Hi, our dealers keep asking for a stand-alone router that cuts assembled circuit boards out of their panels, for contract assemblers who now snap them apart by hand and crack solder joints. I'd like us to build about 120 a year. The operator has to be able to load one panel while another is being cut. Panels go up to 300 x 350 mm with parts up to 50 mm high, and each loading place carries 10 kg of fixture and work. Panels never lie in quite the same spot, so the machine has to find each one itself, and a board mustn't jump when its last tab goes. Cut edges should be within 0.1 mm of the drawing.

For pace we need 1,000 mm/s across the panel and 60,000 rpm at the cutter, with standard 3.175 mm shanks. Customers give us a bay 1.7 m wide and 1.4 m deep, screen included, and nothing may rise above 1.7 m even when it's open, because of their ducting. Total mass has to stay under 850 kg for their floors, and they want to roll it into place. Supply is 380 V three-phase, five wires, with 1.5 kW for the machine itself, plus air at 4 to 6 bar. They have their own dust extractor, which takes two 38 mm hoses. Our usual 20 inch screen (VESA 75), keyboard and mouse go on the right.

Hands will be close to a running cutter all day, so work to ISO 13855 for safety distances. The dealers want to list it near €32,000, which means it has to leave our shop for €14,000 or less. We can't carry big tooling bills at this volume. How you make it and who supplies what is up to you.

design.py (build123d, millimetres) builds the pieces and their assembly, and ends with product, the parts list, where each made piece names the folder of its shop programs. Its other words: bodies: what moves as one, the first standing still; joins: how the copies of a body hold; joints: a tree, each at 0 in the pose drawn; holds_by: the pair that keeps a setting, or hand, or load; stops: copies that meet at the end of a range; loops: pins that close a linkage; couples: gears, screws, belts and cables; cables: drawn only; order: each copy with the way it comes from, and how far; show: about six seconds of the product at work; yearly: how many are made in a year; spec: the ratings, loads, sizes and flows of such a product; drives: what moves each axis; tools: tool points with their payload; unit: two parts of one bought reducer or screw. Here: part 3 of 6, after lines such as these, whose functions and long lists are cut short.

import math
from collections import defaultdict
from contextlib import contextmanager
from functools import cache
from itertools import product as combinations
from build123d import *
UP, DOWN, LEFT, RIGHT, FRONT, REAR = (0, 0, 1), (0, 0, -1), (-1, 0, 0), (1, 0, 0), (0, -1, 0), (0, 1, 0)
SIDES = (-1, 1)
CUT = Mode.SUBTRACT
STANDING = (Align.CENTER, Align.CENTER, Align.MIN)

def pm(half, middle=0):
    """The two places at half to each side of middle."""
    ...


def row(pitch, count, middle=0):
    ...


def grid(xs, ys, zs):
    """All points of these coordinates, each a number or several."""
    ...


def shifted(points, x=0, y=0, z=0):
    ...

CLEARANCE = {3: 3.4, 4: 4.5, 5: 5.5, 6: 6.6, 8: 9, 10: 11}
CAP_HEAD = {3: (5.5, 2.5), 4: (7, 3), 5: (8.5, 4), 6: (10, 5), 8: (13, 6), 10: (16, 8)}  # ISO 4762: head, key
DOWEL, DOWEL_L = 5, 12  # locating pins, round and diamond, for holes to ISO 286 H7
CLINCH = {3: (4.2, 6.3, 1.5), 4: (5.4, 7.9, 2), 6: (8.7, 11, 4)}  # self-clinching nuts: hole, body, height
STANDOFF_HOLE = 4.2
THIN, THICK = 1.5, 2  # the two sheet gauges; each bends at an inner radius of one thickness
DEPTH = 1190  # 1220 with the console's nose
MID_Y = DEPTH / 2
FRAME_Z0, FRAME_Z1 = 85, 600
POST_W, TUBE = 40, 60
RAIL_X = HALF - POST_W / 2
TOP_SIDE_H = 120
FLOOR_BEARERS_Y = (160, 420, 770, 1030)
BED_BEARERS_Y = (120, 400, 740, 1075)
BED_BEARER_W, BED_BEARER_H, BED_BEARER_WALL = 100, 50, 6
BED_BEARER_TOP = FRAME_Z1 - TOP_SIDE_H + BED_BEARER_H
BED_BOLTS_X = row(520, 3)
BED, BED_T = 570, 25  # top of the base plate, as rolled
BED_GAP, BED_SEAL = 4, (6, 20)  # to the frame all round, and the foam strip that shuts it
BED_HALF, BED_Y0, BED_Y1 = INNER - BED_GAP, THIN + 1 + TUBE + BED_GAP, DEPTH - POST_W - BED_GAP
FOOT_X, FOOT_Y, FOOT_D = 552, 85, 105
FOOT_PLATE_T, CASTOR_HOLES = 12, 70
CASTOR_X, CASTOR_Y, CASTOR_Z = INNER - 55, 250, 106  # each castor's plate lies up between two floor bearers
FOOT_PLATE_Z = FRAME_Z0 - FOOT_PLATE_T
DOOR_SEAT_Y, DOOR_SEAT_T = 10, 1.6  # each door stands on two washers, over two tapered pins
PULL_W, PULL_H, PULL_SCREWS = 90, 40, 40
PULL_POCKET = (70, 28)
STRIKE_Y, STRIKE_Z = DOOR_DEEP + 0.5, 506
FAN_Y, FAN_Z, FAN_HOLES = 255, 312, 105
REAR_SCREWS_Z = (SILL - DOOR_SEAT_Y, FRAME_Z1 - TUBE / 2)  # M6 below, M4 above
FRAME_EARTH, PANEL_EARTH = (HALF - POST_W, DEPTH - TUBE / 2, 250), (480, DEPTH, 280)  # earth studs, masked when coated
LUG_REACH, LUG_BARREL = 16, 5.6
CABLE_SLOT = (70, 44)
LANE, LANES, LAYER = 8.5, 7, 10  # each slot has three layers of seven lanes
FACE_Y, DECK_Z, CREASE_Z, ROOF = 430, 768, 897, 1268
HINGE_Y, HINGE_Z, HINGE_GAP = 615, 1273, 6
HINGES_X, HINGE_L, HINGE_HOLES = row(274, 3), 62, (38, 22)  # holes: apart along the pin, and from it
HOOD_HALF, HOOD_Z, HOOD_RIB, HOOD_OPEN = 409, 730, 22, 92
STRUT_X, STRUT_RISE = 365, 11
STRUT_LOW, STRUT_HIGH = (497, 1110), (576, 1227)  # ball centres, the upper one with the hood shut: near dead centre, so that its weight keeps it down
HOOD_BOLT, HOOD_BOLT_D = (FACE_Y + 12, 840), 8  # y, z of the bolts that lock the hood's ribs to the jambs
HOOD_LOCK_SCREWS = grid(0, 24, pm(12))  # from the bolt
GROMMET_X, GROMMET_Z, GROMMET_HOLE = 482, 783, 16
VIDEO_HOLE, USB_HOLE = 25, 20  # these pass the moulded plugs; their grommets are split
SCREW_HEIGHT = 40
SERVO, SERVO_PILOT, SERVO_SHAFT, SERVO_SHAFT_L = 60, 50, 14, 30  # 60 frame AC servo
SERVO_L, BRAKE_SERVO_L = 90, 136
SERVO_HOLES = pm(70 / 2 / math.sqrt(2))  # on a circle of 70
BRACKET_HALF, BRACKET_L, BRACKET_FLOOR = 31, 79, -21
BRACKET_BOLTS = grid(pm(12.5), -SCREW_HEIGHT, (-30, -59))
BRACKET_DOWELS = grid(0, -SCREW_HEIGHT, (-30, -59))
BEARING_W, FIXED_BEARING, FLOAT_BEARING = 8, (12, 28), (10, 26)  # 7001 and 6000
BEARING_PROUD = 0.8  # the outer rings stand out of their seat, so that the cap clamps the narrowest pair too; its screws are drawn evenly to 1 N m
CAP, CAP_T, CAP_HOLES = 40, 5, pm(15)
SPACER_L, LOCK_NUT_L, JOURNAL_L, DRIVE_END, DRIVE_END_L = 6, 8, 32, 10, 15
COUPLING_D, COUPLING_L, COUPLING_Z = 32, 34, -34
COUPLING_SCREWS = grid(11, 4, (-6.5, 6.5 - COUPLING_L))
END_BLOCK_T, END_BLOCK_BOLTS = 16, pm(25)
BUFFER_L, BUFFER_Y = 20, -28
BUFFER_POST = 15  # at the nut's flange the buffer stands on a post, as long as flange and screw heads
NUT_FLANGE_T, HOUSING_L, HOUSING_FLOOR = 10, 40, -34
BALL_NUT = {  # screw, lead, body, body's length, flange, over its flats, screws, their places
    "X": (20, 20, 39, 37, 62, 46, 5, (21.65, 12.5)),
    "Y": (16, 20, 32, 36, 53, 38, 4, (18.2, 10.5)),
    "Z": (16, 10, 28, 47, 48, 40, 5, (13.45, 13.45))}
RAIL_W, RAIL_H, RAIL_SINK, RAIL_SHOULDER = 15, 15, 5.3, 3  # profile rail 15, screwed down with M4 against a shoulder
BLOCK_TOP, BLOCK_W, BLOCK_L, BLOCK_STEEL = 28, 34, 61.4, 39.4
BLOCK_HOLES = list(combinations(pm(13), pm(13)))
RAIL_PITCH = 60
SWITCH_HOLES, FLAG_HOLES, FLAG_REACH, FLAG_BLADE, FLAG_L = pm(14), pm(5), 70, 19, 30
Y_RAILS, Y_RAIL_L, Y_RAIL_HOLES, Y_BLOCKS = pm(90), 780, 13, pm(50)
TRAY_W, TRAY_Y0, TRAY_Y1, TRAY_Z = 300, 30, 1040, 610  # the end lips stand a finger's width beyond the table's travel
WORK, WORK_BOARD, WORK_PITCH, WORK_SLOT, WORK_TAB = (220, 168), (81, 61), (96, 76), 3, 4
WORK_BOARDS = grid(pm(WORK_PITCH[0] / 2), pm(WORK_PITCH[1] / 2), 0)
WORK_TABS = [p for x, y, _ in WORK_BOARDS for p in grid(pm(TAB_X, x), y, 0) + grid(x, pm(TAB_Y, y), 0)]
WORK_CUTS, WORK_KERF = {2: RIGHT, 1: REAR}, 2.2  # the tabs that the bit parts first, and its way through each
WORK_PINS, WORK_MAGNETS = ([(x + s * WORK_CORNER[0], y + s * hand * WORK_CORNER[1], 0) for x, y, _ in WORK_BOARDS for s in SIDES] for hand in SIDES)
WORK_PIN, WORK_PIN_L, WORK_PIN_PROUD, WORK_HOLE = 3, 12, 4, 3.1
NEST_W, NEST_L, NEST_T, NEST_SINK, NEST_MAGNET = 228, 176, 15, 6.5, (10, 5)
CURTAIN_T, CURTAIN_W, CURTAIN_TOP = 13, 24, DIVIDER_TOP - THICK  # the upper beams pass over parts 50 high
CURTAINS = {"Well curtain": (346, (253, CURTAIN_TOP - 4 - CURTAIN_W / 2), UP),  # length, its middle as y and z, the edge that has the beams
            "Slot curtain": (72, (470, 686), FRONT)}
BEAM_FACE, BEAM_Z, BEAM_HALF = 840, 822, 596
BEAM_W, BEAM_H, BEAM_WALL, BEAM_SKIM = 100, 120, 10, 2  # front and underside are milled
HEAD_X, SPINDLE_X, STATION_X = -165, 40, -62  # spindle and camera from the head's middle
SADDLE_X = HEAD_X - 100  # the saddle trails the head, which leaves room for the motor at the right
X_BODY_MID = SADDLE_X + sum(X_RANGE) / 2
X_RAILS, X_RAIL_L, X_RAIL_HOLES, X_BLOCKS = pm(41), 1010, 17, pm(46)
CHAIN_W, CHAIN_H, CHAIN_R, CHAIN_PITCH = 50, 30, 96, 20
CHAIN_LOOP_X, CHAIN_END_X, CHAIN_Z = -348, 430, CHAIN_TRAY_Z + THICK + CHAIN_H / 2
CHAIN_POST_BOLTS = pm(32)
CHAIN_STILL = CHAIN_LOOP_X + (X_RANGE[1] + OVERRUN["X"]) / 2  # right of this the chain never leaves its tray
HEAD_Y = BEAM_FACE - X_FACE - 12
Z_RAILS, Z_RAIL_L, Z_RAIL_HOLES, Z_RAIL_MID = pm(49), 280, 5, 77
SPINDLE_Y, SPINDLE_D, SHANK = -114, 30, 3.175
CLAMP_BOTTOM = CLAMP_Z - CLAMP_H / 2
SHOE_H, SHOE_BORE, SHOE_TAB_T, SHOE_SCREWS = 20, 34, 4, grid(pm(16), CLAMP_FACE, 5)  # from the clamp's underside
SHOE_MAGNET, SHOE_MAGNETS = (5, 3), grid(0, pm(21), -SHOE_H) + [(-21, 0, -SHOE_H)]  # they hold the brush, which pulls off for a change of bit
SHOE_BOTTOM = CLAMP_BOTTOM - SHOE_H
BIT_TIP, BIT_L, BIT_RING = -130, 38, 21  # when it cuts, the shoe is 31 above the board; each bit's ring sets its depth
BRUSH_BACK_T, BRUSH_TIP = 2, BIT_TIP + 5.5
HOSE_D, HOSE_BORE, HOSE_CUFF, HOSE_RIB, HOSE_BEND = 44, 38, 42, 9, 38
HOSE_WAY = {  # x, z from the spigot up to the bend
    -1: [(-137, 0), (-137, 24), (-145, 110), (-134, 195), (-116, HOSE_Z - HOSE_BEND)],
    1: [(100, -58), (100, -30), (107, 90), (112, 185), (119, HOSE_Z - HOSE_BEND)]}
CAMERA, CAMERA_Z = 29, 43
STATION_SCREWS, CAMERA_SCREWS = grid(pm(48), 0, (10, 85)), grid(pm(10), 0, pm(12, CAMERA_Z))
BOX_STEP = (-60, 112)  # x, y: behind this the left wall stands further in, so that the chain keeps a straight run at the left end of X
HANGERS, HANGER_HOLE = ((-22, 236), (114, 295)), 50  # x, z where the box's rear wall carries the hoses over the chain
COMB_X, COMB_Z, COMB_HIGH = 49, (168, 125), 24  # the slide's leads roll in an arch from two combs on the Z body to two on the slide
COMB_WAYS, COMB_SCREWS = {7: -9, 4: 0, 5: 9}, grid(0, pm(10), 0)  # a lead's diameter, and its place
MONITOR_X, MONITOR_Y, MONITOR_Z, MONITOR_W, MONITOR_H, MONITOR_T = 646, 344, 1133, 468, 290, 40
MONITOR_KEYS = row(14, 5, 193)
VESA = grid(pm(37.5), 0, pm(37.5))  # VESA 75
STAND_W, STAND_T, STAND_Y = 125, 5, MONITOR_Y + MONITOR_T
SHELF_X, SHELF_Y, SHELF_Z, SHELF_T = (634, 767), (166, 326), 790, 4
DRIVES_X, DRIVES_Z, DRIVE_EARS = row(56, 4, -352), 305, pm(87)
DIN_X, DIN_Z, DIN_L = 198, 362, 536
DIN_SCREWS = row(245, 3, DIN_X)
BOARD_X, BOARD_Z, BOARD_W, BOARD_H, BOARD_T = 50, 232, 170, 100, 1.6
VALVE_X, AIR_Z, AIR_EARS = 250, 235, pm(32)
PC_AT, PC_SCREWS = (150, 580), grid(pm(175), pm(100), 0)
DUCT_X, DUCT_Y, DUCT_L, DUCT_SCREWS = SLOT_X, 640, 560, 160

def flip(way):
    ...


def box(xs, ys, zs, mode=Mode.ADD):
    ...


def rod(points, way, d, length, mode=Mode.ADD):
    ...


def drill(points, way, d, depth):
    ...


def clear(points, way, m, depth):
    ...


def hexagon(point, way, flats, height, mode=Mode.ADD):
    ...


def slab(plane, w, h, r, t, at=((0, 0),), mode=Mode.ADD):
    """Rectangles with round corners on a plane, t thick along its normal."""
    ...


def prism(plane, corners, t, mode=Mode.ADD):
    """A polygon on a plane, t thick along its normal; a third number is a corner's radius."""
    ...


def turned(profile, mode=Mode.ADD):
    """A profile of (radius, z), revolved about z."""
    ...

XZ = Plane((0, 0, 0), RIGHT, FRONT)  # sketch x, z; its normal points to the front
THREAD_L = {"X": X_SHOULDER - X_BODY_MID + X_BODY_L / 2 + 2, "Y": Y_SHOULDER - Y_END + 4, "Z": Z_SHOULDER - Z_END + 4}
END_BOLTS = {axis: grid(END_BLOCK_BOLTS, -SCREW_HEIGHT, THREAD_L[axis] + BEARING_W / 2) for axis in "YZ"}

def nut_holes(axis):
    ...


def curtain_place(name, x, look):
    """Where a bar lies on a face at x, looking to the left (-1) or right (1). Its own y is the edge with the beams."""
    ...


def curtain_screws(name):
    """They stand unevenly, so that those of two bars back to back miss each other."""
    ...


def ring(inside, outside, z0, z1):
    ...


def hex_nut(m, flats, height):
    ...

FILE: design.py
@cache
def make_earth_lug():
    with BuildPart() as lug:
        Cylinder(6, 1, align=STANDING)
        box((0, 13), pm(2.4), (0, 1))
        rod([(12, 0, LUG_BARREL / 2)], RIGHT, LUG_BARREL, 7)
        drill([(13, 0, LUG_BARREL / 2)], RIGHT, 4, 6)
        drill([(0, 0, 0)], UP, 6.4, 1)
    return lug.part


@cache
def make_earth_washer():
    return ring(6.4, 11, 0, 0.7)


@cache
def make_earth_nut():
    return hex_nut(6, 10, 5.2)


@cache
def make_foot_nut():
    return hex_nut(16, 24, 8)


def locating_pin():
    """Its lower half is a press fit (p6 in H7), which keeps it in a through hole; its upper half is a slip fit."""
    tight, free = (DOWEL + 0.02) / 2, DOWEL / 2
    turned([(0, 0), (tight - 0.5, 0), (tight, 0.5), (tight, DOWEL_L / 2), (free, DOWEL_L / 2), (free, DOWEL_L - 0.5), (free - 0.5, DOWEL_L), (0, DOWEL_L)])


@cache
def make_dowel():
    with BuildPart() as pin:
        locating_pin()
    return pin.part


@cache
def make_diamond_pin():
    """Its upper half is relieved along x, so that it locates across x only."""
    with BuildPart() as pin:
        locating_pin()
        for s in SIDES:
            prism(Plane.XY.offset(DOWEL_L / 2), [(s * 0.6, -2.5), (s * 3, -2.5), (s * 3, 2.5), (s * 0.6, 2.5), (s * 1.8, 0)], DOWEL_L / 2, CUT)
    return pin.part


@cache
def make_nest_pin():
    with BuildPart() as pin:
        Cylinder(WORK_PIN / 2, WORK_PIN_L, align=STANDING)  # ground to m6, 0.002 to 0.008 over this size
        chamfer(pin.edges().filter_by(GeomType.CIRCLE), 0.5)
    return pin.part


def disc(d, t):
    with BuildPart() as part:
        Cylinder(d / 2, t, align=STANDING)
    return part.part


@cache
def make_nest_magnet():
    return disc(*NEST_MAGNET)


@cache
def make_shoe_magnet():
    return disc(*SHOE_MAGNET)


@cache
def make_beam_plug():
    with BuildPart() as plug:
        slab(Plane.YZ, BEAM_W - 2 * BEAM_SKIM, BEAM_H - 2 * BEAM_SKIM, BEAM_WALL + 2, 3)
        slab(Plane.YZ, BEAM_W - 2 * BEAM_WALL, BEAM_H - 2 * BEAM_WALL, 3, -15)
        slab(Plane.YZ, BEAM_W - 2 * BEAM_WALL - 5, BEAM_H - 2 * BEAM_WALL - 5, 1, -15, mode=CUT)
    return plug.part


@cache
def make_bed_seal():
    """Stuck round the base plate's edge; the frame squeezes it by a third."""
    with BuildPart() as seal:
        slab(Plane.XY, 2 * (BED_HALF + BED_SEAL[0]), BED_Y1 - BED_Y0 + 2 * BED_SEAL[0], 3, -BED_SEAL[1], [(0, (BED_Y0 + BED_Y1) / 2)])
        slab(Plane.XY, 2 * BED_HALF, BED_Y1 - BED_Y0, 3, -BED_SEAL[1], [(0, (BED_Y0 + BED_Y1) / 2)], CUT)
    return seal.part


def clinch_nut(m):
    hole, body, height = CLINCH[m]
    with BuildPart() as nut:
        turned([(m / 2, -0.9), (hole / 2, -0.9), (hole / 2, 0), (body / 2, 0), (body / 2, height), (m / 2, height)])
    return nut.part


@cache
def make_m3_clinch_nut():
    return clinch_nut(3)


@cache
def make_m4_clinch_nut():
    return clinch_nut(4)


@cache
def make_m6_clinch_nut():
    return clinch_nut(6)


@cache
def make_door_seat():
    return ring(6.4, 12, 0, DOOR_SEAT_T)


@cache
def make_board_standoff():
    return ring(3, STANDOFF_HOLE, 0, 8)


def standoff(m, flats, length, stud, bore):
    with BuildPart() as post:
        hexagon((0, 0, 0), UP, flats, length)
        rod([(0, 0, 0)], DOWN, m, stud)
        drill([(0, 0, length)], DOWN, m, bore)
    return post.part


@cache
def make_tray_standoff():
    return standoff(5, 10, TRAY_Z - BED, 8, 12)


@cache
def make_buffer_post():
    return standoff(4, 10, BUFFER_POST, 7, 9)


@cache
def make_levelling_foot():
    r = FOOT_D / 2
    with BuildPart() as foot:
        turned([(0, 7), (r, 7), (r, 14), (r - 7, 22), (22, 31), (14, 32), (0, 32)])
        hexagon((0, 0, 32), UP, 24, 12)
        rod([(0, 0, 44)], UP, 16, 72)
    return foot.part


@cache
def make_foot_pad():
    with BuildPart() as pad:
        Cylinder(FOOT_D / 2 + 0.5, 7, align=STANDING)
        fillet(pad.edges().filter_by(GeomType.CIRCLE).sort_by(Axis.Z)[0], 2)
    return pad.part


@cache
def make_castor_fork():
    with BuildPart() as fork:
        slab(Plane.XY, 90, 90, 7, -5)
        clear(grid(pm(CASTOR_HOLES / 2), pm(CASTOR_HOLES / 2), 0), DOWN, 8, 5)
        rod([(0, 0, -5)], DOWN, 66, 10)
        for x in (-21, 17):
            prism(Plane.YZ.offset(x), [(-22, -15), (22, -15), (38, -76, 6), (14, -78, 6)], 4)
        rod([(-21, 24, -67.5)], RIGHT, 10, 42)
    return fork.part


@cache
def make_castor_wheel():
    with BuildPart() as wheel:
        rod([(-16.5, 24, -67.5)], RIGHT, 65, 33)
        fillet(wheel.edges().filter_by(GeomType.CIRCLE), 3)
        drill([(-16.5, 24, -67.5)], RIGHT, 10.1, 33)
    return wheel.part


@cache
def make_door_pull():
    w, h = PULL_POCKET[0] - 0.5, PULL_POCKET[1] - 0.5
    with BuildPart() as pull:
        slab(XZ, PULL_W, PULL_H, 3, 2.5)
        slab(XZ, w, h, 2, -16)
        slab(XZ.offset(2.5), w - 3, h - 3, 1, -17, mode=CUT)
        prism(Plane.YZ.offset(-w / 2), [(-2.5, h / 2 + 4), (-6, h / 2 - 2), (-6, 3), (-4, 3), (-2.5, h / 2 - 3)], w)  # finger lip
        clear(grid(pm(PULL_SCREWS), 0, 0), FRONT, 3, 2.5)
    return pull.part


@cache
def make_pull_liner():
    with BuildPart() as liner:
        slab(XZ.offset(-14.5), PULL_POCKET[0] - 3.6, PULL_POCKET[1] - 3.6, 1, 13)
        slab(XZ.offset(-13.5), PULL_POCKET[0] - 5.6, PULL_POCKET[1] - 5.6, 0.5, 12, mode=CUT)
    return liner.part


LOCK_GRIP = STRIKE_Y + THICK


@cache
def make_lock_barrel():
    with BuildPart() as barrel:
        turned([(6.55, 0.2 - LOCK_GRIP), (9.5, 0.2 - LOCK_GRIP), (9.5, 0), (11.5, 0), (11.5, 1.5), (10.5, 2.5), (6.55, 2.5)])
        for y in pm(10):
            box(pm(10), pm(2, y), (-LOCK_GRIP, 0), CUT)
    return barrel.part


@cache
def make_lock_nut():
    with BuildPart() as nut:
        hexagon((0, 0, -THIN), DOWN, 22, 3)
        drill([(0, 0, -THIN)], DOWN, 19, 3)
    return nut.part


@cache
def make_lock_plug():
    with BuildPart() as plug:
        rod([(0, 0, 2.5)], DOWN, 13, LOCK_GRIP + 2.5)
        rod([(0, 0, -LOCK_GRIP)], DOWN, 6, 7)
        box(pm(4), pm(1.1), (-12, 2.5), CUT)  # keyway
    return plug.part


@cache
def make_lock_cam():
    with BuildPart() as cam:
        slab(Plane.XY.offset(-LOCK_GRIP), 44, 16, 5, -2, [(14, 0)])
        hexagon((0, 0, -LOCK_GRIP - 2), DOWN, 10, 4)
        drill([(0, 0, -LOCK_GRIP)], DOWN, 6, 6)
    return cam.part


def rail_section(length, play, mode=Mode.ADD):
    w, h = RAIL_W / 2 + play, RAIL_H
    half = [(w, -play), (w, 0.45 * h), (w - 2, 0.58 * h), (w - 2, 0.68 * h), (w, 0.8 * h), (w, h + play)]
    prism(Plane.YZ.offset(-length / 2), half + [(-y, z) for y, z in reversed(half)], length, mode)


def guide_rail(length, holes):
    with BuildPart() as rail:
        rail_section(length, 0)
        with Locations(*grid(row(RAIL_PITCH, holes), 0, RAIL_H)):
            CounterBoreHole(CLEARANCE[4] / 2, CAP_HEAD[4][0] / 2 + 0.3, RAIL_SINK)
    return rail.part


@cache
def guide_carriage():
    with BuildPart() as carriage:
        box(pm(BLOCK_STEEL / 2), pm(BLOCK_W / 2), (4.5, BLOCK_TOP))
        box(pm(BLOCK_L / 2), pm(BLOCK_W / 2 - 0.5), (4.5, BLOCK_TOP - 1))  # end caps with wipers and oil reservoirs
        rail_section(BLOCK_L, 0.05, CUT)
        drill([(x, y, BLOCK_TOP) for x, y in BLOCK_HOLES], DOWN, 4, 6)
    return carriage.part


@cache
def make_x_rail():
    return guide_rail(X_RAIL_L, X_RAIL_HOLES)


@cache
def make_y_rail():
    return guide_rail(Y_RAIL_L, Y_RAIL_HOLES)


@cache
def make_z_rail():
    return guide_rail(Z_RAIL_L, Z_RAIL_HOLES)


def make_x_carriage():
    return guide_carriage()


def make_y_carriage():
    return guide_carriage()


def make_z_carriage():
    return guide_carriage()


def ball_screw(axis):
    r, end, tip = BALL_NUT[axis][0] / 2, THREAD_L[axis], -JOURNAL_L - DRIVE_END_L
    groove = end + BEARING_W
    with BuildPart() as screw:
        turned([(0, tip), (4.5, tip), (DRIVE_END / 2, tip + 0.5), (DRIVE_END / 2, -JOURNAL_L), (6, -JOURNAL_L), (6, 0), (8, 0), (8, 5), (r, 5 + r - 7.99), (r, end - 3), (7, end), (5, end),
                (5, groove), (4.8, groove), (4.8, groove + 1.1), (5, groove + 1.1), (5, groove + 2.5), (4.5, groove + 3), (0, groove + 3)])
    return screw.part


def ball_nut(axis):
    """z = 0 is the flange's seat."""
    d, _, body, length, flange, flats, m, _ = BALL_NUT[axis]
    with BuildPart() as nut:
        rod([(0, 0, 0)], DOWN, flange, NUT_FLANGE_T)
        box(pm(flange), pm(flats / 2), (-NUT_FLANGE_T, 0), Mode.INTERSECT)
        turned([(0, 0), (body / 2 - 0.02, 0), (body / 2 - 0.02, length - 1), (body / 2 - 1, length), (0, length)])
        drill([(0, 0, length)], DOWN, d + 0.2, length + NUT_FLANGE_T)
        clear([(x, y, 0) for x, y in nut_holes(axis)], DOWN, m, NUT_FLANGE_T)
    return nut.part


@cache
def make_x_ball_screw():
    return ball_screw("X")


@cache
def make_y_ball_screw():
    return ball_screw("Y")


@cache
def make_z_ball_screw():
    return ball_screw("Z")


@cache
def make_x_ball_nut():
    return ball_nut("X")


@cache
def make_y_ball_nut():
    return ball_nut("Y")


@cache
def make_z_ball_nut():
    return ball_nut("Z")


@cache
def make_fixed_bearing_inner():
    return ring(FIXED_BEARING[0], 17.1, 0, BEARING_W)


@cache
def make_fixed_bearing_outer():
    return ring(17.2, FIXED_BEARING[1], 0, BEARING_W)


def ball_track(play):
    """Where the rings of a deep groove bearing part: the row of balls reaches into the outer one."""
    return [(7.55 + play, 0), (7.55 + play, 2 - play), (11 + play, 2 - play), (11 + play, BEARING_W - 2 + play), (7.55 + play, BEARING_W - 2 + play), (7.55 + play, BEARING_W)]


@cache
def make_floating_bearing_inner():
    with BuildPart() as inner:
        turned([(FLOAT_BEARING[0] / 2, 0), *ball_track(0), (FLOAT_BEARING[0] / 2, BEARING_W)])
    return inner.part


@cache
def make_floating_bearing_outer():
    with BuildPart() as outer:
        turned([(FLOAT_BEARING[1] / 2, 0), *ball_track(0.05), (FLOAT_BEARING[1] / 2, BEARING_W)])
    return outer.part


@cache
def make_circlip():
    with BuildPart() as clip:
        turned([(4.8, 0), (6.8, 0), (6.8, 1), (4.8, 1)])
        box((0, 8), pm(0.8), (0, 1), CUT)
    return clip.part


@cache
def make_bearing_lock_nut():
    return hex_nut(12, 19, LOCK_NUT_L)


@cache
def make_coupling():
    r, half = COUPLING_D / 2, COUPLING_L / 2
    with BuildPart() as coupling:
        turned([(DRIVE_END / 2, 0), (r, 0), (r, -13), (r - 4, -13), (r - 4, 1 - half), (r, 1 - half), (r, -1 - half), (r - 4, -1 - half), (r - 4, 13 - COUPLING_L), (r, 13 - COUPLING_L),
                (r, -COUPLING_L), (SERVO_SHAFT / 2, -COUPLING_L), (SERVO_SHAFT / 2, -14), (DRIVE_END / 2, -14)])
        for hub in ((-13, 0), (-COUPLING_L, 13 - COUPLING_L)):  # each hub is slit, and a screw draws it shut
            box((0, r), pm(0.5), hub, CUT)
        drill(COUPLING_SCREWS, REAR, 7.4, r)
        clear(COUPLING_SCREWS, FRONT, 4, 4)
        drill(COUPLING_SCREWS, FRONT, 4, 2 * r)
    return coupling.part


def servo_plugs(length):
    return (0, SERVO / 2 + 14, 42 - length), (0, SERVO / 2 + 14, 14 - length)  # power, encoder


def servo_stator(length):
    """z = 0 is the flange's face."""
    half, neck = SERVO / 2, 18.5
    with BuildPart() as stator:
        slab(Plane.XY, SERVO, SERVO, 3, -7)
        prism(Plane.XY.offset(-7), [(neck, half), (neck + 1, neck + 1), (half, neck), (half, -neck), (neck + 1, -neck - 1), (neck, -half), (-neck, -half), (-neck - 1, -neck - 1), (-half, -neck), (-half, neck),
                                    (-neck - 1, neck + 1), (-neck, half)], 7 - length)
        rod([(0, 0, 0)], UP, SERVO_PILOT - 0.03, 3)
        for _, y, z in servo_plugs(length):
            box(pm(10), (half, y), pm(8, z))
        clear(grid(SERVO_HOLES, SERVO_HOLES, 0), DOWN, 4, 7)
        drill([(0, 0, 3)], DOWN, SERVO_SHAFT + 0.1, 83)
        drill([(0, 0, -11.9)], DOWN, 37, 56.2)
    return stator.part


@cache
def make_servo_stator():
    return servo_stator(SERVO_L)


@cache
def make_brake_servo_stator():
    return servo_stator(BRAKE_SERVO_L)


@cache
def make_servo_rotor():
    with BuildPart() as rotor:
        rod([(0, 0, SERVO_SHAFT_L)], DOWN, SERVO_SHAFT, SERVO_SHAFT_L + 79)
        rod([(0, 0, -12)], DOWN, 36, 56)
    return rotor.part


def make_brake_servo_rotor():
    return make_servo_rotor()


@cache
def make_buffer():
    with BuildPart() as buffer:
        turned([(0, -7), (2, -7), (2, 0), (6, 0), (6, BUFFER_L - 3), (4.5, BUFFER_L), (0, BUFFER_L)])
    return buffer.part

@cache
def make_photo_switch():
    with BuildPart() as switch:
        slab(Plane.XY, 36, 13, 2, 3)
        box(pm(7), pm(6.5), (3, 18))
        box(pm(7), pm(2.5), (9, 18), CUT)
        clear(grid(SWITCH_HOLES, 0, 0), UP, 3, 3)
    return switch.part


def curtain_bar(name):
    """Its back is z = 0."""
    length = CURTAINS[name][0]
    with BuildPart() as bar:
        slab(Plane.XY, length, CURTAIN_W, 1, CURTAIN_T)
        box(pm(length / 2 - 2), (CURTAIN_W / 2 - 4, CURTAIN_W / 2 - 1), (CURTAIN_T - 0.5, CURTAIN_T), CUT)  # the lenses' window
        clear(curtain_screws(name), UP, 3, CURTAIN_T)
    return bar.part


@cache
def make_well_curtain():
    return curtain_bar("Well curtain")


@cache
def make_slot_curtain():
    return curtain_bar("Slot curtain")


CHAIN_TIP = HEAD_X + BOX_STEP[0]


def chain_section(plane):
    with BuildSketch(plane) as section:
        RectangleRounded(CHAIN_W, CHAIN_H, 1)
        Rectangle(CHAIN_W - 6, CHAIN_H - 8, mode=CUT)
    return section.sketch


@cache
def make_chain_run():
    """The links that lie still in the tray, with the fixed end bracket. z = 0 is their middle; x is the machine's."""
    half = CHAIN_H / 2
    with BuildPart() as chain:
        extrude(chain_section(Plane.YZ.offset(CHAIN_STILL + 1)), CHAIN_END_X - CHAIN_STILL - 1)
        with BuildSketch(XZ) as gaps:  # between the links, on the inner side
            with Locations(*[(x, half) for x in range(CHAIN_END_X - 30, int(CHAIN_STILL) + 8, -CHAIN_PITCH)]):
                Rectangle(8, 16)
        extrude(gaps.sketch, CHAIN_W / 2, both=True, mode=CUT)
        box((CHAIN_END_X - 24, CHAIN_END_X), pm(39), (-half, 3 - half))
        clear(grid(CHAIN_END_X - 12, CHAIN_POST_BOLTS, -half), UP, 4, 3)
    return chain.part


@cache
def make_chain_end():
    with BuildPart() as bracket:
        slab(Plane.YZ, 78, CHAIN_H + 2, 3, -3)
        slab(Plane.YZ, CHAIN_W - 2.4, CHAIN_H - 2.4, 3.8, THICK + 4)  # a collar keeps the leads off the sheet's edge
        slab(Plane.YZ.offset(-3), CHAIN_W - 6, CHAIN_H - 6, 2, THICK + 7, mode=CUT)
        clear(grid(0, CHAIN_POST_BOLTS, 0), LEFT, 4, 3)
    return bracket.part


SPINDLE_NECK, SPINDLE_TOP = CLAMP_BOTTOM - 2, 93


@cache
def make_spindle_body():
    r = SPINDLE_D / 2
    with BuildPart() as body:
        turned([(0, SHOE_BOTTOM), (8, SHOE_BOTTOM), (9, SHOE_BOTTOM + 1), (9, SPINDLE_NECK - 3), (r, SPINDLE_NECK), (r, -8), (r - 0.5, -7.5), (r, -7), (r, 36), (0, 36)])
        turned([(0, SHOE_BOTTOM), (5.05, SHOE_BOTTOM), (5.05, -50.1), (8, -50.1), (8, 10.1), (0, 10.1)], CUT)
    return body.part


@cache
def make_spindle_cap():
    with BuildPart() as cap:
        turned([(0, 36), (13, 36), (13, 52), (8, 60), (0, 60)])
    return cap.part


@cache
def make_spindle_plug():
    with BuildPart() as plug:
        turned([(0, 60), (7, 60), (7, 72), (5.5, 73), (5.5, SPINDLE_TOP), (0, SPINDLE_TOP)])
    return plug.part


@cache
def make_spindle_rotor():
    """Below the shoe it has flats for one spanner, and the collet's nut for the other."""
    collet, nut = BIT_TIP + BIT_RING, SHOE_BOTTOM - 5
    with BuildPart() as rotor:
        turned([(SHANK / 2, collet), (4, collet), (6, collet + 2), (6, nut), (5, nut), (5, -50), (7.5, -50), (7.5, 10), (0, 10), (0, BIT_TIP + BIT_L + 2), (SHANK / 2, BIT_TIP + BIT_L + 2)])
        for s in SIDES:
            box(pm(6), (s * 5, s * 6), (collet, nut), CUT)
            box(pm(6), (s * 4, s * 6), (nut + 0.5, SHOE_BOTTOM - 0.5), CUT)
    return rotor.part


@cache
def make_router_bit():
    with BuildPart() as bit:
        turned([(0, 0.3), (1, 0), (1, 9), (SHANK / 2, 11), (SHANK / 2, BIT_L), (0, BIT_L)])
        rod([(0, 0, BIT_RING)], DOWN, 7.5, 4.5)
        for s in SIDES:
            box((0, s * 2), (s * 0.3, s * 2), (0, 8), CUT)  # flutes
    return bit.part


@cache
def make_brush_back():
    """Its lip enters the shoe's bore; z = 0 is the shoe's underside."""
    lip = SHOE_BORE / 2 - 0.3
    with BuildPart() as back:
        turned([(15.5, 2), (lip - 0.5, 2), (lip, 1.5), (lip, 0), (24, 0), (24, -BRUSH_BACK_T), (15.5, -BRUSH_BACK_T)])
    return back.part


@cache
def make_brush_ring():
    return ring(31, 34, BRUSH_TIP - SHOE_BOTTOM, -BRUSH_BACK_T)  # the bristles, as a wall


def dust_hose(side):
    """Ribbed hose with a plain cuff at each end: up from its spigot, then back through its stay."""
    points = [Vector(x, 0, z) for x, z in HOSE_WAY[side]]
    top = points[-1] + Vector(0, HOSE_BEND, HOSE_BEND)
    with BuildLine() as way:
        Line(points[0], points[1])
        Spline(*points[1:], tangents=(UP, UP))
        TangentArc(points[-1], top, tangent=UP)
        Line(top, top + Vector(0, 22, 0))
    path = way.wire()
    count = 2 * round(path.length / HOSE_RIB)
    planes = []
    for k in range(count + 1):
        along = path.tangent_at(k / count)
        planes.append(Plane(path.position_at(k / count), Vector(RIGHT) - along * along.X, along))
    ribbed = lambda k: k % 2 and 26 < k / count * path.length < path.length - 25
    with BuildPart() as hose:
        add(Solid.make_loft([Wire.make_circle((HOSE_D if ribbed(k) else HOSE_CUFF) / 2, p) for k, p in enumerate(planes)], ruled=True))
        add(Solid.make_loft([Wire.make_circle(HOSE_BORE / 2, p) for p in planes[:6] + planes[6:-28:8] + planes[-28::3]], ruled=True), mode=CUT, clean=False)
    return hose.part


@cache
def make_left_dust_hose():
    return dust_hose(-1)


@cache
def make_right_dust_hose():
    return dust_hose(1)


@cache
def make_port_cuff():
    return ring(HOSE_BORE, HOSE_CUFF, 0, 26)


@cache
def make_hose_clip():
    with BuildPart() as clip:
        turned([(HOSE_CUFF / 2, 0), (HOSE_CUFF / 2 + 0.7, 0), (HOSE_CUFF / 2 + 0.7, 9), (HOSE_CUFF / 2, 9)])
        rod([(-9, -HOSE_CUFF / 2 - 4.2, 4.5)], RIGHT, 8, 22)
    return clip.part


CAMERA_LOW, CAMERA_TOP = pm(21, CAMERA_Z)


@cache
def make_camera():
    with BuildPart() as camera:
        slab(Plane.XY.offset(CAMERA_LOW), CAMERA, CAMERA, 1.5, CAMERA_TOP - CAMERA_LOW)
        drill([(0, 0, CAMERA_LOW)], UP, 25.4, 5)  # C-mount
        drill(shifted(CAMERA_SCREWS, y=-CAMERA / 2), REAR, 3, 5.5)
    return camera.part


@cache
def make_lens():
    with BuildPart() as lens:
        turned([(0, 4), (12.7, 4), (12.7, 0), (14, 0), (14, -20), (16.5, -20), (16.5, -34), (15, -34), (15, -64), (13.5, -64), (13.5, -60), (0, -60)])
    return lens.part


@cache
def make_ring_light():
    with BuildPart() as light:
        turned([(11.5, 3.5), (13.5, 3.5), (13.5, 0), (30, 0), (30, -22), (27, -22), (11.5, -8)])
    return light.part


@cache
def make_ioniser():
    with BuildPart() as ioniser:
        slab(Plane.YZ.offset(-30), 21, 22, 3, 60, [(-10.5, 0)])
        box((-2, 3), (-21, -18), pm(11), CUT)
        rod([(-52, -10.5, 0)], RIGHT, 6, 104)  # air inlet and nozzle
        for s in SIDES:
            hexagon((s * 30, -10.5, 0), (s, 0, 0), 11, 7)
        clear(grid(pm(9), 0, 0), FRONT, 3, 21)
    return ioniser.part


@cache
def make_thumb_screw():
    with BuildPart() as screw:
        turned([(0, -60), (2.5, -60), (2.5, 0), (5, 0), (5, 4), (7, 4), (7, 9), (5.5, 11), (0, 11)])
    return screw.part


def hinge_leaf(way, knuckles):
    """x is the pin's axis."""
    low = ROOF - HINGE_Z
    with BuildPart() as leaf:
        box(pm(HINGE_L / 2), (way * 5.5, way * 32), (low, low + 3))
        for x0, x1 in knuckles:
            rod([(x0, 0, 0)], RIGHT, 9, x1 - x0)
            box((x0, x1), (0, way * 6), (low, -1))
        clear(grid(pm(HINGE_HOLES[0] / 2), way * HINGE_HOLES[1], low), UP, 4, 3)
        rod([(-HINGE_L / 2, 0, 0)], RIGHT, 4 if way > 0 else 4.08, HINGE_L, Mode.ADD if way > 0 else CUT)
    return leaf.part


@cache
def make_hinge_roof_leaf():
    return hinge_leaf(1, [(-HINGE_L / 2, -14.2), (14.2, HINGE_L / 2)])


@cache
def make_hinge_hood_leaf():
    return hinge_leaf(-1, [pm(14)])


HOOD = Pos(0, HINGE_Y, HINGE_Z) * Rot(-HOOD_OPEN, 0, 0) * Pos(0, -HINGE_Y, -HINGE_Z)
STRUT_TOP = (HOOD * Pos(0, *STRUT_HIGH)).position
STRUT_WAY = STRUT_TOP - Vector(0, *STRUT_LOW)
STRUT_L, STRUT_END, STRUT_BODY = STRUT_WAY.length, 14, 104


def ball_socket(x, way):
    rod([(x, 0, STRUT_RISE - 3)], UP, 13, 9)
    rod([(x + way * 5, 0, STRUT_RISE)], (way, 0, 0), 8, STRUT_END - 5)
    with Locations((x, 0, STRUT_RISE)):
        Sphere(4.05, mode=CUT)


@cache
def make_ball_stud():
    with BuildPart() as stud:
        hexagon((0, 0, 0), UP, 8, 3)
        rod([(0, 0, 0)], UP, 4.4, STRUT_RISE)
        rod([(0, 0, 0)], DOWN, 6, 6)
        with Locations((0, 0, STRUT_RISE)):
            Sphere(4)
    return stud.part


@cache
def make_gas_spring_tube():
    with BuildPart() as tube:
        rod([(STRUT_END, 0, STRUT_RISE)], RIGHT, 15, STRUT_BODY)
        drill([(STRUT_END + 4, 0, STRUT_RISE)], RIGHT, 12.1, STRUT_BODY - 12)
        drill([(STRUT_END + STRUT_BODY, 0, STRUT_RISE)], LEFT, 6.1, 9)
        ball_socket(0, 1)
    return tube.part


@cache
def make_gas_spring_rod():
    piston = STRUT_END + STRUT_BODY - 8
    with BuildPart() as part:
        rod([(piston, 0, STRUT_RISE)], RIGHT, 6, STRUT_L - STRUT_END - piston)
        rod([(piston, 0, STRUT_RISE)], LEFT, 12, 6)
        ball_socket(STRUT_L, -1)
    return part.part


@cache
def make_strut_sleeve():
    start = STRUT_END + STRUT_BODY + 1
    with BuildPart() as sleeve:
        rod([(start, 0, STRUT_RISE)], RIGHT, 18, STRUT_L - STRUT_END - start)
        drill([(start, 0, STRUT_RISE)], RIGHT, 16, STRUT_L - STRUT_END - start - 3)
        drill([(start, 0, STRUT_RISE)], RIGHT, 6, STRUT_L)
    return sleeve.part


@cache
def make_strut_collar():
    start = STRUT_END + STRUT_BODY + 1
    with BuildPart() as collar:
        rod([(start, 0, STRUT_RISE)], RIGHT, 21, 16)
        drill([(start, 0, STRUT_RISE)], RIGHT, 18, 16)
    return collar.part


@cache
def make_hood_switch():
    with BuildPart() as switch:
        slab(Plane.YZ, 24, 44, 3, -13)
        drill(grid(0, 0, pm(12)), LEFT, 4, 10)
    return switch.part


@cache
def make_hood_lock():
    """Drawn released, with its bolt flush, as the hood stands open. Its spring drives the bolt 14 out, through jamb and rib."""
    with BuildPart() as lock:
        box((0, 80), (-9, 35), pm(20))
        drill([(0, 0, 0)], RIGHT, HOOD_BOLT_D + 1, 4)
        rod([(0, 0, 0)], RIGHT, HOOD_BOLT_D, 4)
        drill(HOOD_LOCK_SCREWS, RIGHT, 4, 10)
    return lock.part


@cache
def make_hood_switch_magnet():
    with BuildPart() as magnet:
        slab(XZ, 16, 30, 3, -38)
        drill(grid(0, 0, pm(9)), REAR, 4, 10)
    return magnet.part


@cache
def make_button_body():
    """Bezel and barrel for a 22 mm panel hole."""
    with BuildPart() as body:
        turned([(0, -18), (11, -18), (11, 0), (14.5, 0), (14.5, 6), (12.5, 8), (11, 8), (11, 2), (0, 2)])
    return body.part


@cache
def make_button_contacts():
    top = -THIN - THICK
    with BuildPart() as contacts:
        rod([(0, 0, top)], DOWN, 29, 8)
        slab(Plane.XY.offset(top - 8), 30, 38, 2, -36)
        drill([(0, 0, top)], DOWN, 22, 16)
    return contacts.part


@cache
def make_start_cap():
    with BuildPart() as cap:
        turned([(0, 2), (10.9, 2), (10.9, 9), (9.5, 10.5), (0, 11)])
    return cap.part


def make_reset_cap():
    return make_start_cap()


def make_emergency_stop_body():
    return make_button_body()


def make_emergency_stop_contacts():
    return make_button_contacts()


@cache
def make_emergency_stop_head():
    with BuildPart() as head:
        turned([(0, 2), (10.9, 2), (10.9, 18), (17.5, 24), (17.5, 31), (14, 34), (0, 35)])
    return head.part


def grommet(hole, t, bore):
    r = hole / 2
    with BuildPart() as part:
        turned([(bore / 2, 2), (r + 2, 2), (r + 2, 0), (r, 0), (r, -t), (r + 0.8, -t), (r, -t - 2), (bore / 2, -t - 2)])
        box(pm(0.1), (0, hole), (-t - 2, 2), CUT)  # split, to go round a lead
    return part.part


@cache
def make_grommet():
    return grommet(GROMMET_HOLE, THICK, 7)


@cache
def make_monitor_grommet():
    return grommet(VIDEO_HOLE, THICK, 7)


@cache
def make_shelf_grommet():
    return grommet(USB_HOLE, SHELF_T, 11)


@cache
def make_stand_grommet():
    return grommet(USB_HOLE, STAND_T, 11)


@cache
def make_hose_grommet():
    return grommet(HANGER_HOLE, THICK, HOSE_D)


@cache
def make_slot_liner():
    """Its diaphragm shuts the slot. Each lane has a slit that closes round its lead, drawn as a hole"""
    w, h = CABLE_SLOT
    with BuildPart() as liner:
        slab(Plane.XY, w + 6, h + 6, 15, 2)
        slab(Plane.XY, w + 1, h + 1, 12.5, -BED_T)  # oversize, so that the slot grips it
        slab(Plane.XY, w - 4, h - 4, 10, -BED_T, mode=CUT)
        drill(grid(row(LANE, LANES), row(LAYER, 3), 0), UP, 3, 2)
    return liner.part


@cache
def make_usb_socket():
    with BuildPart() as socket:
        slab(XZ, 11, 19, 1.5, 1)
        slab(XZ, 9, 16, 1, -22)
        for s in SIDES:  # ears that spring out behind the sheet
            prism(Plane.YZ.offset(-3), [(THICK, s * 7.5), (THICK, s * 8.5), (THICK + 6, s * 7.5)], 6)
        box(pm(2.6), (-1, 9), pm(6.3), CUT)
    return socket.part


@cache
def make_blow_gun():
    with BuildPart() as gun:
        slab(Plane.YZ.offset(-22), 26, 28, 7, 44, [(0, 14)])
        box((-16, 12), pm(5), (28, 32))  # thumb lever
    return gun.part


@cache
def make_blow_gun_nozzle():
    with BuildPart() as nozzle:
        rod([(22, 0, 12)], RIGHT, 13, 12)
        rod([(34, 0, 12)], RIGHT, 9, 84)
        drill([(118, 0, 12)], LEFT, 3, 30)
    return nozzle.part


@cache
def make_monitor():
    with BuildPart() as monitor:
        slab(XZ, MONITOR_W, MONITOR_H, 3, -16)
        slab(XZ.offset(-16), 300, 190, 20, 16 - MONITOR_T)
        slab(XZ, MONITOR_W - 16, MONITOR_H - 26, 1, -1.5, [(0, 5)], CUT)
        slab(XZ, 9, 3, 1, 0.8, [(x, 7 - MONITOR_H / 2) for x in MONITOR_KEYS])
        drill(shifted(VESA, y=MONITOR_T), FRONT, 4, 10)
    return monitor.part


@cache
def make_keyboard():
    tilt = 5
    keys = Plane((0, 0, 13)).rotated((tilt, 0, 0))
    rise = 60 * math.tan(math.radians(tilt))
    with BuildPart() as keyboard:
        prism(Plane.YZ.offset(-118), [(-60, 3), (60, 3), (60, 13 + rise), (-60, 13 - rise)], 236)
        rod(grid(pm(105), pm(50), 0), UP, 12, 3)
        with BuildSketch(keys):
            with Locations((0, 9)):
                with GridLocations(16, 18, 14, 5):
                    Rectangle(13, 14)
            with Locations((0, -45)):
                Rectangle(93, 14)
            with Locations(*[(s * x, -45) for s in SIDES for x in row(16, 4, 80)]):
                Rectangle(13, 14)
        extrude(amount=4)
    return keyboard.part


@cache
def make_mouse():
    with BuildPart() as mouse:
        with BuildSketch():
            Ellipse(28, 48)
        with BuildSketch(Plane.XY.offset(14)):
            Ellipse(26, 45)
        with BuildSketch(Plane.XY.offset(26)):
            Ellipse(12, 24)
        loft()
    return mouse.part


@cache
def make_circuit_panel():
    """The work: four boards that hang on tabs in their frame."""
    w, h = (v + 2 * WORK_SLOT for v in WORK_BOARD)
    with BuildPart() as panel:
        slab(Plane.XY, *WORK, 3, BOARD_T)
        with BuildSketch():
            with Locations(*WORK_BOARDS):
                Rectangle(w, h)
                Rectangle(*WORK_BOARD, mode=CUT)
                Rectangle(WORK_TAB, h, mode=CUT)
                Rectangle(w, WORK_TAB, mode=CUT)
            for k, along in WORK_CUTS.items():
                with Locations(WORK_TABS[k]):
                    Rectangle(2 * WORK_TAB, WORK_KERF, rotation=90 * along[1])
        extrude(amount=BOARD_T, mode=CUT)
        drill(WORK_PINS, UP, WORK_HOLE, BOARD_T)
    return panel.part


def book_case(width, deep):
    """A unit that stands on the electrical plate by two ears, with its plugs at the front."""
    with BuildPart() as unit:
        box(pm(width / 2), (-deep, 0), pm(80))
        box(pm(width / 2), (-3, 0), pm(94))
        clear(grid(0, 0, DRIVE_EARS), FRONT, 4, 3)
        for z in row(36, 4):
            box(pm(9), (-deep - 10, -deep), pm(12, z))
        slab(XZ.offset(8), 8, 160.2, 0.5, 3, [(x, 0) for x in pm(width / 2)], CUT)
    return unit.part


@cache
def make_servo_drive():
    return book_case(42, 140)


@cache
def make_spindle_inverter():
    return book_case(80, 140)


@cache
def make_mains_filter():
    return book_case(60, 70)


@cache
def make_din_rail():
    with BuildPart() as rail:  # top-hat rail 35 x 7.5
        half = [(0, 13.5), (-6.5, 13.5), (-6.5, 17.5), (-7.5, 17.5), (-7.5, 12.5), (-1, 12.5)]
        prism(Plane.YZ.offset(-DIN_L / 2), half + [(y, -z) for y, z in reversed(half)], DIN_L)
        clear(grid([x - DIN_X for x in DIN_SCREWS], 0, 0), FRONT, 4, 1)
    return rail.part


DIN_UNITS = {  # x, width, height, depth
    "Main breaker": (-38, 54, 85, 75), "Control breaker": (0, 18, 85, 75), "Contactor": ((34, 81, 175), 45, 78, 88), "Motor breaker": (128, 45, 90, 80), "Safety relay": (222, 45, 100, 115),
    "Power supply": (280, 63, 125, 115), "Light controller": (337, 45, 90, 62), "Terminal row": (412, 100, 52, 50)}


def din_unit(name):
    _, width, height, deep = DIN_UNITS[name]
    with BuildPart() as unit:
        box(pm(width / 2), (8 - deep, -4), pm(height / 2))
        box(pm(width / 2), (-deep, 8 - deep), pm(22))
        box(pm(width / 2), (-7.5, 0), pm(16.8), CUT)  # the clip's hooks grip the rail's lips
        box(pm(width / 2), (-7.5, -6.5), pm(17.5), CUT)
        drill(grid(row(width / max(width // 15, 1), int(max(width // 15, 1))), 8 - deep, pm(height / 4 + 11)), REAR, 3.5, 4)  # terminal screws
    return unit.part


@cache
def make_main_breaker():
    return din_unit("Main breaker")


@cache
def make_control_breaker():
    return din_unit("Control breaker")


@cache
def make_contactor():
    return din_unit("Contactor")


@cache
def make_motor_breaker():
    return din_unit("Motor breaker")


@cache
def make_safety_relay():
    return din_unit("Safety relay")


@cache
def make_power_supply():
    return din_unit("Power supply")


@cache
def make_light_controller():
    return din_unit("Light controller")


@cache
def make_terminal_row():
    return din_unit("Terminal row")


@cache
def make_air_valve():
    with BuildPart() as valve:
        slab(XZ, 78, 30, 3, 3)
        box(pm(22), (-28, -3), pm(14))
        box(pm(11), (-28, -6), (14, 44))  # coil
        clear(grid(AIR_EARS, 0, 0), FRONT, 4, 3)
    return valve.part


@cache
def make_air_regulator():
    with BuildPart() as regulator:
        slab(XZ, 78, 30, 3, 3)
        box(pm(22), (-47, -3), pm(17))
        rod([(0, -25, 17)], UP, 30, 34)  # knob
        rod([(0, -25, -17)], DOWN, 36, 50)  # filter bowl
        rod([(0, -47, 0)], FRONT, 32, 14)  # gauge
        clear(grid(AIR_EARS, 0, 0), FRONT, 4, 3)
    return regulator.part


@cache
def make_industrial_pc():
    with BuildPart() as pc:
        box(pm(165), pm(140), (0, 135))
        box(pm(184), pm(120), (0, 2))
        clear(PC_SCREWS, UP, 4, 2)
        slab(Plane.XY.offset(135), 8, 240, 1, -3, [(x, 0) for x in row(20, 14)], CUT)
    return pc.part


@cache
def make_cable_duct():
    with BuildPart() as duct:
        box(pm(36), pm(DUCT_L / 2), (0, 50))
        box(pm(34), pm(DUCT_L / 2), (2, 50), CUT)
        slab(Plane.YZ.offset(-36), 8, 70, 1, 72, [(y, 50) for y in row(40, 13)], CUT)
        clear(grid(0, pm(DUCT_SCREWS), 0), UP, 4, 2)
    return duct.part


def fan_frame(deep):
    """A frame with a filter mat, 3 thick, in its far end."""
    slab(Plane.YZ, 120, 120, 6, -deep)
    drill([(0, 0, 0)], LEFT, 114, deep - 3)
    drill(grid(0, pm(FAN_HOLES / 2), pm(FAN_HOLES / 2)), LEFT, 4, deep)


@cache
def make_cabinet_fan():
    """Blows in through its mat, so that air leaves the cabinet by every chink."""
    with BuildPart() as fan:
        fan_frame(12)
        slab(Plane.YZ.offset(-12), 120, 120, 6, -25)
        drill([(-12, 0, 0)], LEFT, 114, 25)
        rod([(-12, 0, 0)], LEFT, 44, 22)
        for k in range(7):  # blades
            with Locations(Rot(360 / 7 * k, 0, 0) * Pos(-24, 0, 37) * Rot(0, 0, 55)):
                Box(24, 1.5, 34)
    return fan.part


@cache
def make_outlet_filter():
    with BuildPart() as frame:
        fan_frame(12)
    return frame.part


def bulkhead(thread, bore, flats, outside):
    """A fitting for a wall: z = 0 is the wall's outer face."""
    with BuildPart() as fitting:
        hexagon((0, 0, 0), UP, flats, 6)
        rod([(0, 0, 6)], UP, flats - 3, outside - 6)
        rod([(0, 0, 0)], DOWN, thread, 12)
        drill([(0, 0, outside)], DOWN, bore, outside + 12)
    return fitting.part


@cache
def make_mains_gland():
    return bulkhead(25, 13, 30, 24)


@cache
def make_mains_gland_nut():
    return hex_nut(25, 32, 5)


@cache
def make_air_inlet():
    return bulkhead(14, 8, 17, 20)


@cache
def make_air_inlet_nut():
    return hex_nut(14, 17, 4)


@cache
def make_isolator_knob():
    with BuildPart() as knob:
        slab(Plane.XY, 64, 64, 6, 6)
        rod([(0, 0, 6)], UP, 50, 8)
        slab(Plane.XY.offset(14), 12, 48, 4, 14)
        rod([(0, 0, 0)], DOWN, 22, 14)
    return knob.part


@cache
def make_isolator_body():
    with BuildPart() as body:
        slab(Plane.XY.offset(-THICK), 50, 60, 3, -55)
        drill([(0, 0, -THICK)], DOWN, 22, 14)
    return body.part


# ================================================================ where each copy goes, in the order of assembly
PLACES, BODIES, JOINS, ORDER = defaultdict(list), defaultdict(list, frame=[]), [], []
SCREW_SIZES, EARTH_LUGS = {}, {}
OPEN_GROUPS = [ORDER]
MACHINE = Location()
HEAD = Pos(HEAD_X, HEAD_Y, BEAM_Z)
MODULE = Pos(X_BODY_MID, BEAM_FACE, BEAM_Z)
SADDLE = Pos(SADDLE_X, BEAM_FACE, BEAM_Z)


def facing(point, way, across=None):
    """A place at point whose z axis points along way."""
    return Location(Plane(point, across, way) if across else Plane(point, z_dir=way))


def aimed(frame, way):
    """A direction of a frame, as the machine sees it."""
    return [round(v, 5) for v in (frame * Pos(way)).position - frame.position]


def half_turn(side):
    return Rot(0, 0, 90 - 90 * side)


def place(name, places, body="frame"):
    """Adds copies of a piece to a body, and gives their names."""
    names = []
    for at in places if isinstance(places, list) else [places]:
        PLACES[name].append(at)
        names.append(f"{name}-{len(PLACES[name])}")
    BODIES[body] += names
    return names


def step(names, way, travel, **words):
    OPEN_GROUPS[-1].append({"put": names, "from": list(way), "travel": travel, **words})
    return names


def put(name, places, way, travel, body="frame", **words):
    return step(place(name, places, body), way, travel, **words)


@contextmanager
def aside(name, way, travel, **words):
    """What is built on the bench first, and then goes on as one."""
    steps = []
    OPEN_GROUPS.append(steps)
    yield
    OPEN_GROUPS.pop()
    OPEN_GROUPS[-1].append({"group": name, "steps": steps})
    step(["@" + name], way, travel, **words)


def join(kind, ones, others):
    JOINS.extend([a, b, kind] for a in ones for b in others)


def fasten(head, m, length, points, way, frame=MACHINE, body="frame", reach=0, then=(), patch=True):
    """Screws whose heads bear at points of a frame, and whose shanks point along way. In a tight place they come a longer way."""
    name = f"{head} screw M{m}x{length}" + ", locking patch" * (patch and (head == "Button" or body != "frame"))
    SCREW_SIZES[name] = head, m, length
    out, travel = aimed(frame, flip(way)), reach or length + 2
    return put(name, [frame * facing(p, flip(way)) for p in points], out, travel, body, **({"path": [[travel * v for v in out], *then]} if then else {}))


def dowel(points, way, frame, into, body="frame"):
    """A round pin and a diamond pin that stand half out of a face, along way; into is the piece that has both, or one for each."""
    for name, point, piece in zip(("Dowel", "Diamond pin"), points, 2 * into):
        at = frame * facing(point, way, Vector(points[1]) - Vector(points[0])) * Pos(0, 0, -DOWEL_L / 2)
        join("press", put(name, at, aimed(frame, way), DOWEL_L, body), [piece])


def clinch(m, points, way, sheet, frame=MACHINE, body="frame"):
    """Self-clinching nuts, pressed into the far face of a sheet; their screws point along way."""
    join("press", put(f"M{m} clinch nut", [frame * facing(p, way) for p in points], aimed(frame, way), 6, body), sheet)


def earth_point(where, at, metal, welded=False, body="frame"):
    """A stud of its own, welded on or clinched in 2 mm sheet, with the wire's lug under a serrated washer and a nut."""
    way = aimed(at, UP)
    if welded:
        join("weld", metal, put("Earth stud", at, way, 20, body))
    else:
        join("press", put("Earth clinch stud", at * Pos(0, 0, -THICK), flip(way), 20, body), metal)
    EARTH_LUGS[where] = lug = at * Pos(0, 0, 1 if welded else 0)
    for name, z in (("Earth lug", 0), ("Earth washer", 1), ("Earth nut", 1.7)):
        put(name, lug * Pos(0, 0, z), way, 20, body)


def photo_switches(places, grip, body="frame"):
    put("Photo switch", places, aimed(places[0], UP), 20, body)
    for at in places:
        fasten("Cap", 3, grip, grid(SWITCH_HOLES, 0, 3), DOWN, at, body)


def curtain_bars(x, look):
    for name in CURTAINS:
        at = Location(curtain_place(name, x, look))
        put(name, at, (look, 0, 0), 20)
        fasten("Cap", 3, 16, shifted(curtain_screws(name), z=CURTAIN_T), DOWN, at)


def lead_combs(y, z, way, body):
    for s in SIDES:
        at = HEAD * facing((s * COMB_X, y, z), way, (s, 0, 0))
        put("Lead comb", at, way, 20, body)
        fasten("Cap", 3, 10, shifted(COMB_SCREWS, z=3), DOWN, at, body)


def lay_rails(axis, rails, holes, body):
    """Each is pressed against its shoulder while its screws are tightened."""
    put(f"{axis} rail", rails, aimed(rails[0], UP), 30, body)
    for rail in rails:
        fasten("Cap", 4, 20, grid(row(RAIL_PITCH, holes), 0, RAIL_H - RAIL_SINK), DOWN, rail, body)
    return rails


def slide_on(axis, rails, stations, end, body):
    """Carriages, slid on over one end of their rails."""
    for x in stations:
        put(f"{axis} carriage", [rail * Pos(x, 0, 0) for rail in rails], aimed(rails[0], (math.copysign(1, end), 0, 0)), abs(end - x) + 45, body)


def fixed_end(name, frame, base, fixed, screw):
    """The motor bracket with its pair of bearings, doweled and screwed to its seat. Gives the bracket."""
    ahead = aimed(frame, UP)
    dowel(BRACKET_DOWELS, REAR, frame, base, fixed)
    with aside(name + " bracket", aimed(frame, REAR), 30):
        bracket = put("Motor bracket", frame, ahead, 10, fixed)
        inner = []
        for z in (-2 * BEARING_W, -BEARING_W):
            inner += place("Fixed bearing inner", frame * Pos(0, 0, z), screw)
            outer = place("Fixed bearing outer", frame * Pos(0, 0, z), fixed)
            step(inner[-1:] + outer, ahead, 20)
        put("Bearing cap", frame, ahead, 10, fixed)
        fasten("Button", 4, 12, grid(CAP_HOLES, CAP_HOLES, CAP_T), DOWN, frame, fixed)
    fasten("Cap", 5, 20, shifted(BRACKET_BOLTS, y=SCREW_HEIGHT + BRACKET_FLOOR - 6), FRONT, frame, fixed)
    return bracket


def screw_and_nut(axis, frame, flange, spin, housing, housing_at, moving, screw):
    """The nut goes into its housing on its screw; flange is its place along the screw."""
    nut_at = frame * Pos(0, 0, flange) * Rot(180, 0, spin)
    shaft, nut = place(f"{axis} ball screw", frame, screw), place(f"{axis} ball nut", nut_at, moving)
    step(shaft + nut, aimed(frame, UP), 10)
    put(housing, housing_at, aimed(frame, DOWN), THREAD_L[axis] + 80, moving)
    fasten("Cap", BALL_NUT[axis][6], 20, [(x, y, -NUT_FLANGE_T) for x, y in nut_holes(axis)], UP, nut_at, moving)
    return shaft, nut


def motor_end(frame, shaft, motor, spin, fixed, screw):
    """Spacer, lock nut and coupling go in through the motor's opening, then the motor. Gives stator and rotor."""
    back, z = aimed(frame, DOWN), -2 * BEARING_W - SPACER_L
    put("Bearing spacer", frame * Pos(0, 0, z), back, 70, screw)
    put("Bearing lock nut", frame * Pos(0, 0, z - LOCK_NUT_L), back, 70, screw)
    coupling = put("Coupling", frame * Pos(0, 0, COUPLING_Z), back, 60, screw)
    at = frame * Pos(0, 0, -BRACKET_L) * Rot(0, 0, spin)
    pair = step(place(f"{motor} stator", at, fixed) + place(f"{motor} rotor", at, screw), back, 40)
    fasten("Cap", 4, 14, grid(SERVO_HOLES, SERVO_HOLES, -7), UP, at, fixed, BRAKE_SERVO_L + 20, [[100 * v for v in aimed(frame, REAR)]])
    fasten("Cap", 4, 12, shifted(COUPLING_SCREWS, z=COUPLING_Z), FRONT, frame, screw, 40)
    join("clamp", coupling, shaft + pair[1:])
    return pair


def floating_end(axis, frame, shaft, fixed, screw):
    """The inner ring is tight on the screw; the outer ring slides in its seat as the screw warms.
    The doweled bracket is the screw's datum: the nut's housing is tightened with the slide at that end, and this seat with the slide at this one."""
    at = frame * Pos(0, 0, THREAD_L[axis])
    inner, outer = place("Floating bearing inner", at, screw), place("Floating bearing outer", at, fixed)
    step(inner + outer, aimed(frame, UP), 20)
    join("press", inner, shaft)  # a k5 journal, drawn at its nominal size
    join("snap", put("Circlip", at * Pos(0, 0, BEARING_W), aimed(frame, UP), 12, screw), shaft)


def whole_drive(axis, name, frame, base, nut_seat, housing_at, motor, spin, fixed, moving):
    """The drive of a Y unit or of Z, from the bracket to the end block."""
    screw, ahead = name + " screw", aimed(frame, UP)
    fixed_end(name, frame, base, fixed, screw)
    put("Buffer", frame * Pos(0, BUFFER_Y, -BEARING_PROUD), ahead, 10, fixed)
    with aside(name + " screw and nut", ahead, 55):
        shaft, nut = screw_and_nut(axis, frame, nut_seat, 0, f"{axis} nut housing", housing_at, moving, screw)
    end = frame * Pos(0, 0, THREAD_L[axis] + BEARING_W / 2)
    with aside(name + " end block", ahead, 40, path=[[3 * v for v in aimed(frame, REAR)], [40 * v for v in ahead]]):
        put("End block", end, ahead, 10, fixed)
        post = end * facing((0, BUFFER_Y, -END_BLOCK_T / 2), DOWN)
        put("Buffer post", post, flip(ahead), 10, fixed)
        put("Buffer", post * Pos(0, 0, BUFFER_POST), flip(ahead), 10, fixed)
    fasten("Cap", 5, 20, shifted(END_BOLTS[axis], y=12), FRONT, frame, fixed)
    floating_end(axis, frame, shaft, fixed, screw)
    return {"motor": motor_end(frame, shaft, motor, spin, fixed, screw), "unit": shaft + nut}


def build_frame():
    """MIG welded, then powder coated as one."""
    posts = put("Corner post", [Pos(x, y, (FRAME_Z0 + FRAME_Z1) / 2) for y in pm(MID_Y - TUBE / 2, MID_Y) for x in pm(RAIL_X)], UP, 10)
    low = FRAME_Z0 + TUBE / 2
    sides = {}
    for name, z in (("Bottom side rail", low), ("Top side rail", FRAME_Z1 - TOP_SIDE_H / 2)):
        sides[name] = [put(name, Pos(s * RAIL_X, MID_Y, z) * half_turn(s), (s, 0, 0), 60)[0] for s in SIDES]
        for k, rail in enumerate(sides[name]):
            join("weld", [rail], posts[k::2])
    front = put("Bottom cross rail", Pos(0, TUBE / 2, low), FRONT, 80) + put("Top cross rail", Pos(0, THIN + 1 + TUBE / 2, FRAME_Z1 - THIN - POST_W / 2), FRONT, 80)
    rear = put("Bottom cross rail", Pos(0, DEPTH - TUBE / 2, low) * Rot(-90, 0, 0), REAR, 80) + put("Top cross rail", Pos(0, DEPTH - POST_W / 2, REAR_SCREWS_Z[1]) * Rot(-90, 0, 0), REAR, 80)
    join("weld", front, posts[:2])
    join("weld", rear, posts[2:])
    floor = put("Floor bearer", [Pos(0, y, low) for y in FLOOR_BEARERS_Y], DOWN, 80)
    join("weld", floor, sides["Bottom side rail"])
    bearers = put("Bed bearer", [Pos(0, y, BED_BEARER_TOP - BED_BEARER_H / 2) for y in BED_BEARERS_Y], UP, 140)
    join("weld", bearers, sides["Top side rail"])
    for bearer, y in zip(bearers, BED_BEARERS_Y):
        join("weld", put("Bed pad", [Pos(x, y, BED_BEARER_TOP) for x in BED_BOLTS_X], UP, 70), [bearer])
    join("weld", put("Door strike", Pos(0, STRIKE_Y, STRIKE_Z), FRONT, 60), front[1:])
    corners = [Pos(s * FOOT_X, MID_Y + e * (FOOT_Y - MID_Y), 0) * half_turn(e) for e in (1, -1) for s in SIDES]
    for k, plate in enumerate(put("Foot plate", [at * Pos(0, 0, FOOT_PLATE_Z) for at in corners], DOWN, 20)):
        join("weld", [plate], [sides["Bottom side rail"][k % 2], (front, rear)[k // 2][0], floor[-(k // 2)]])
    castors = [Pos(s * CASTOR_X, MID_Y + e * (CASTOR_Y - MID_Y), CASTOR_Z) * half_turn(e) for e in (1, -1) for s in SIDES]
    for k, plate in enumerate(put("Castor plate", castors, DOWN, 20)):
        join("weld", [plate], [sides["Bottom side rail"][k % 2]] + floor[k // 2 * 2:][:2])
    earth_point("frame", facing(FRAME_EARTH, LEFT, FRONT), posts[3:], True)
    for k, at in enumerate(corners):
        with aside(f"foot {k + 1}", DOWN, 60):
            step(place("Levelling foot", at) + place("Foot pad", at), DOWN, 10)
            put("Foot nut", at * Pos(0, 0, FOOT_PLATE_Z - 8), UP, 60)
        castor = castors[k]
        step(place("Castor fork", castor) + place("Castor wheel", castor), DOWN, 20)
        fasten("Cap", 8, 14, grid(pm(CASTOR_HOLES / 2), pm(CASTOR_HOLES / 2), -5), UP, castor)
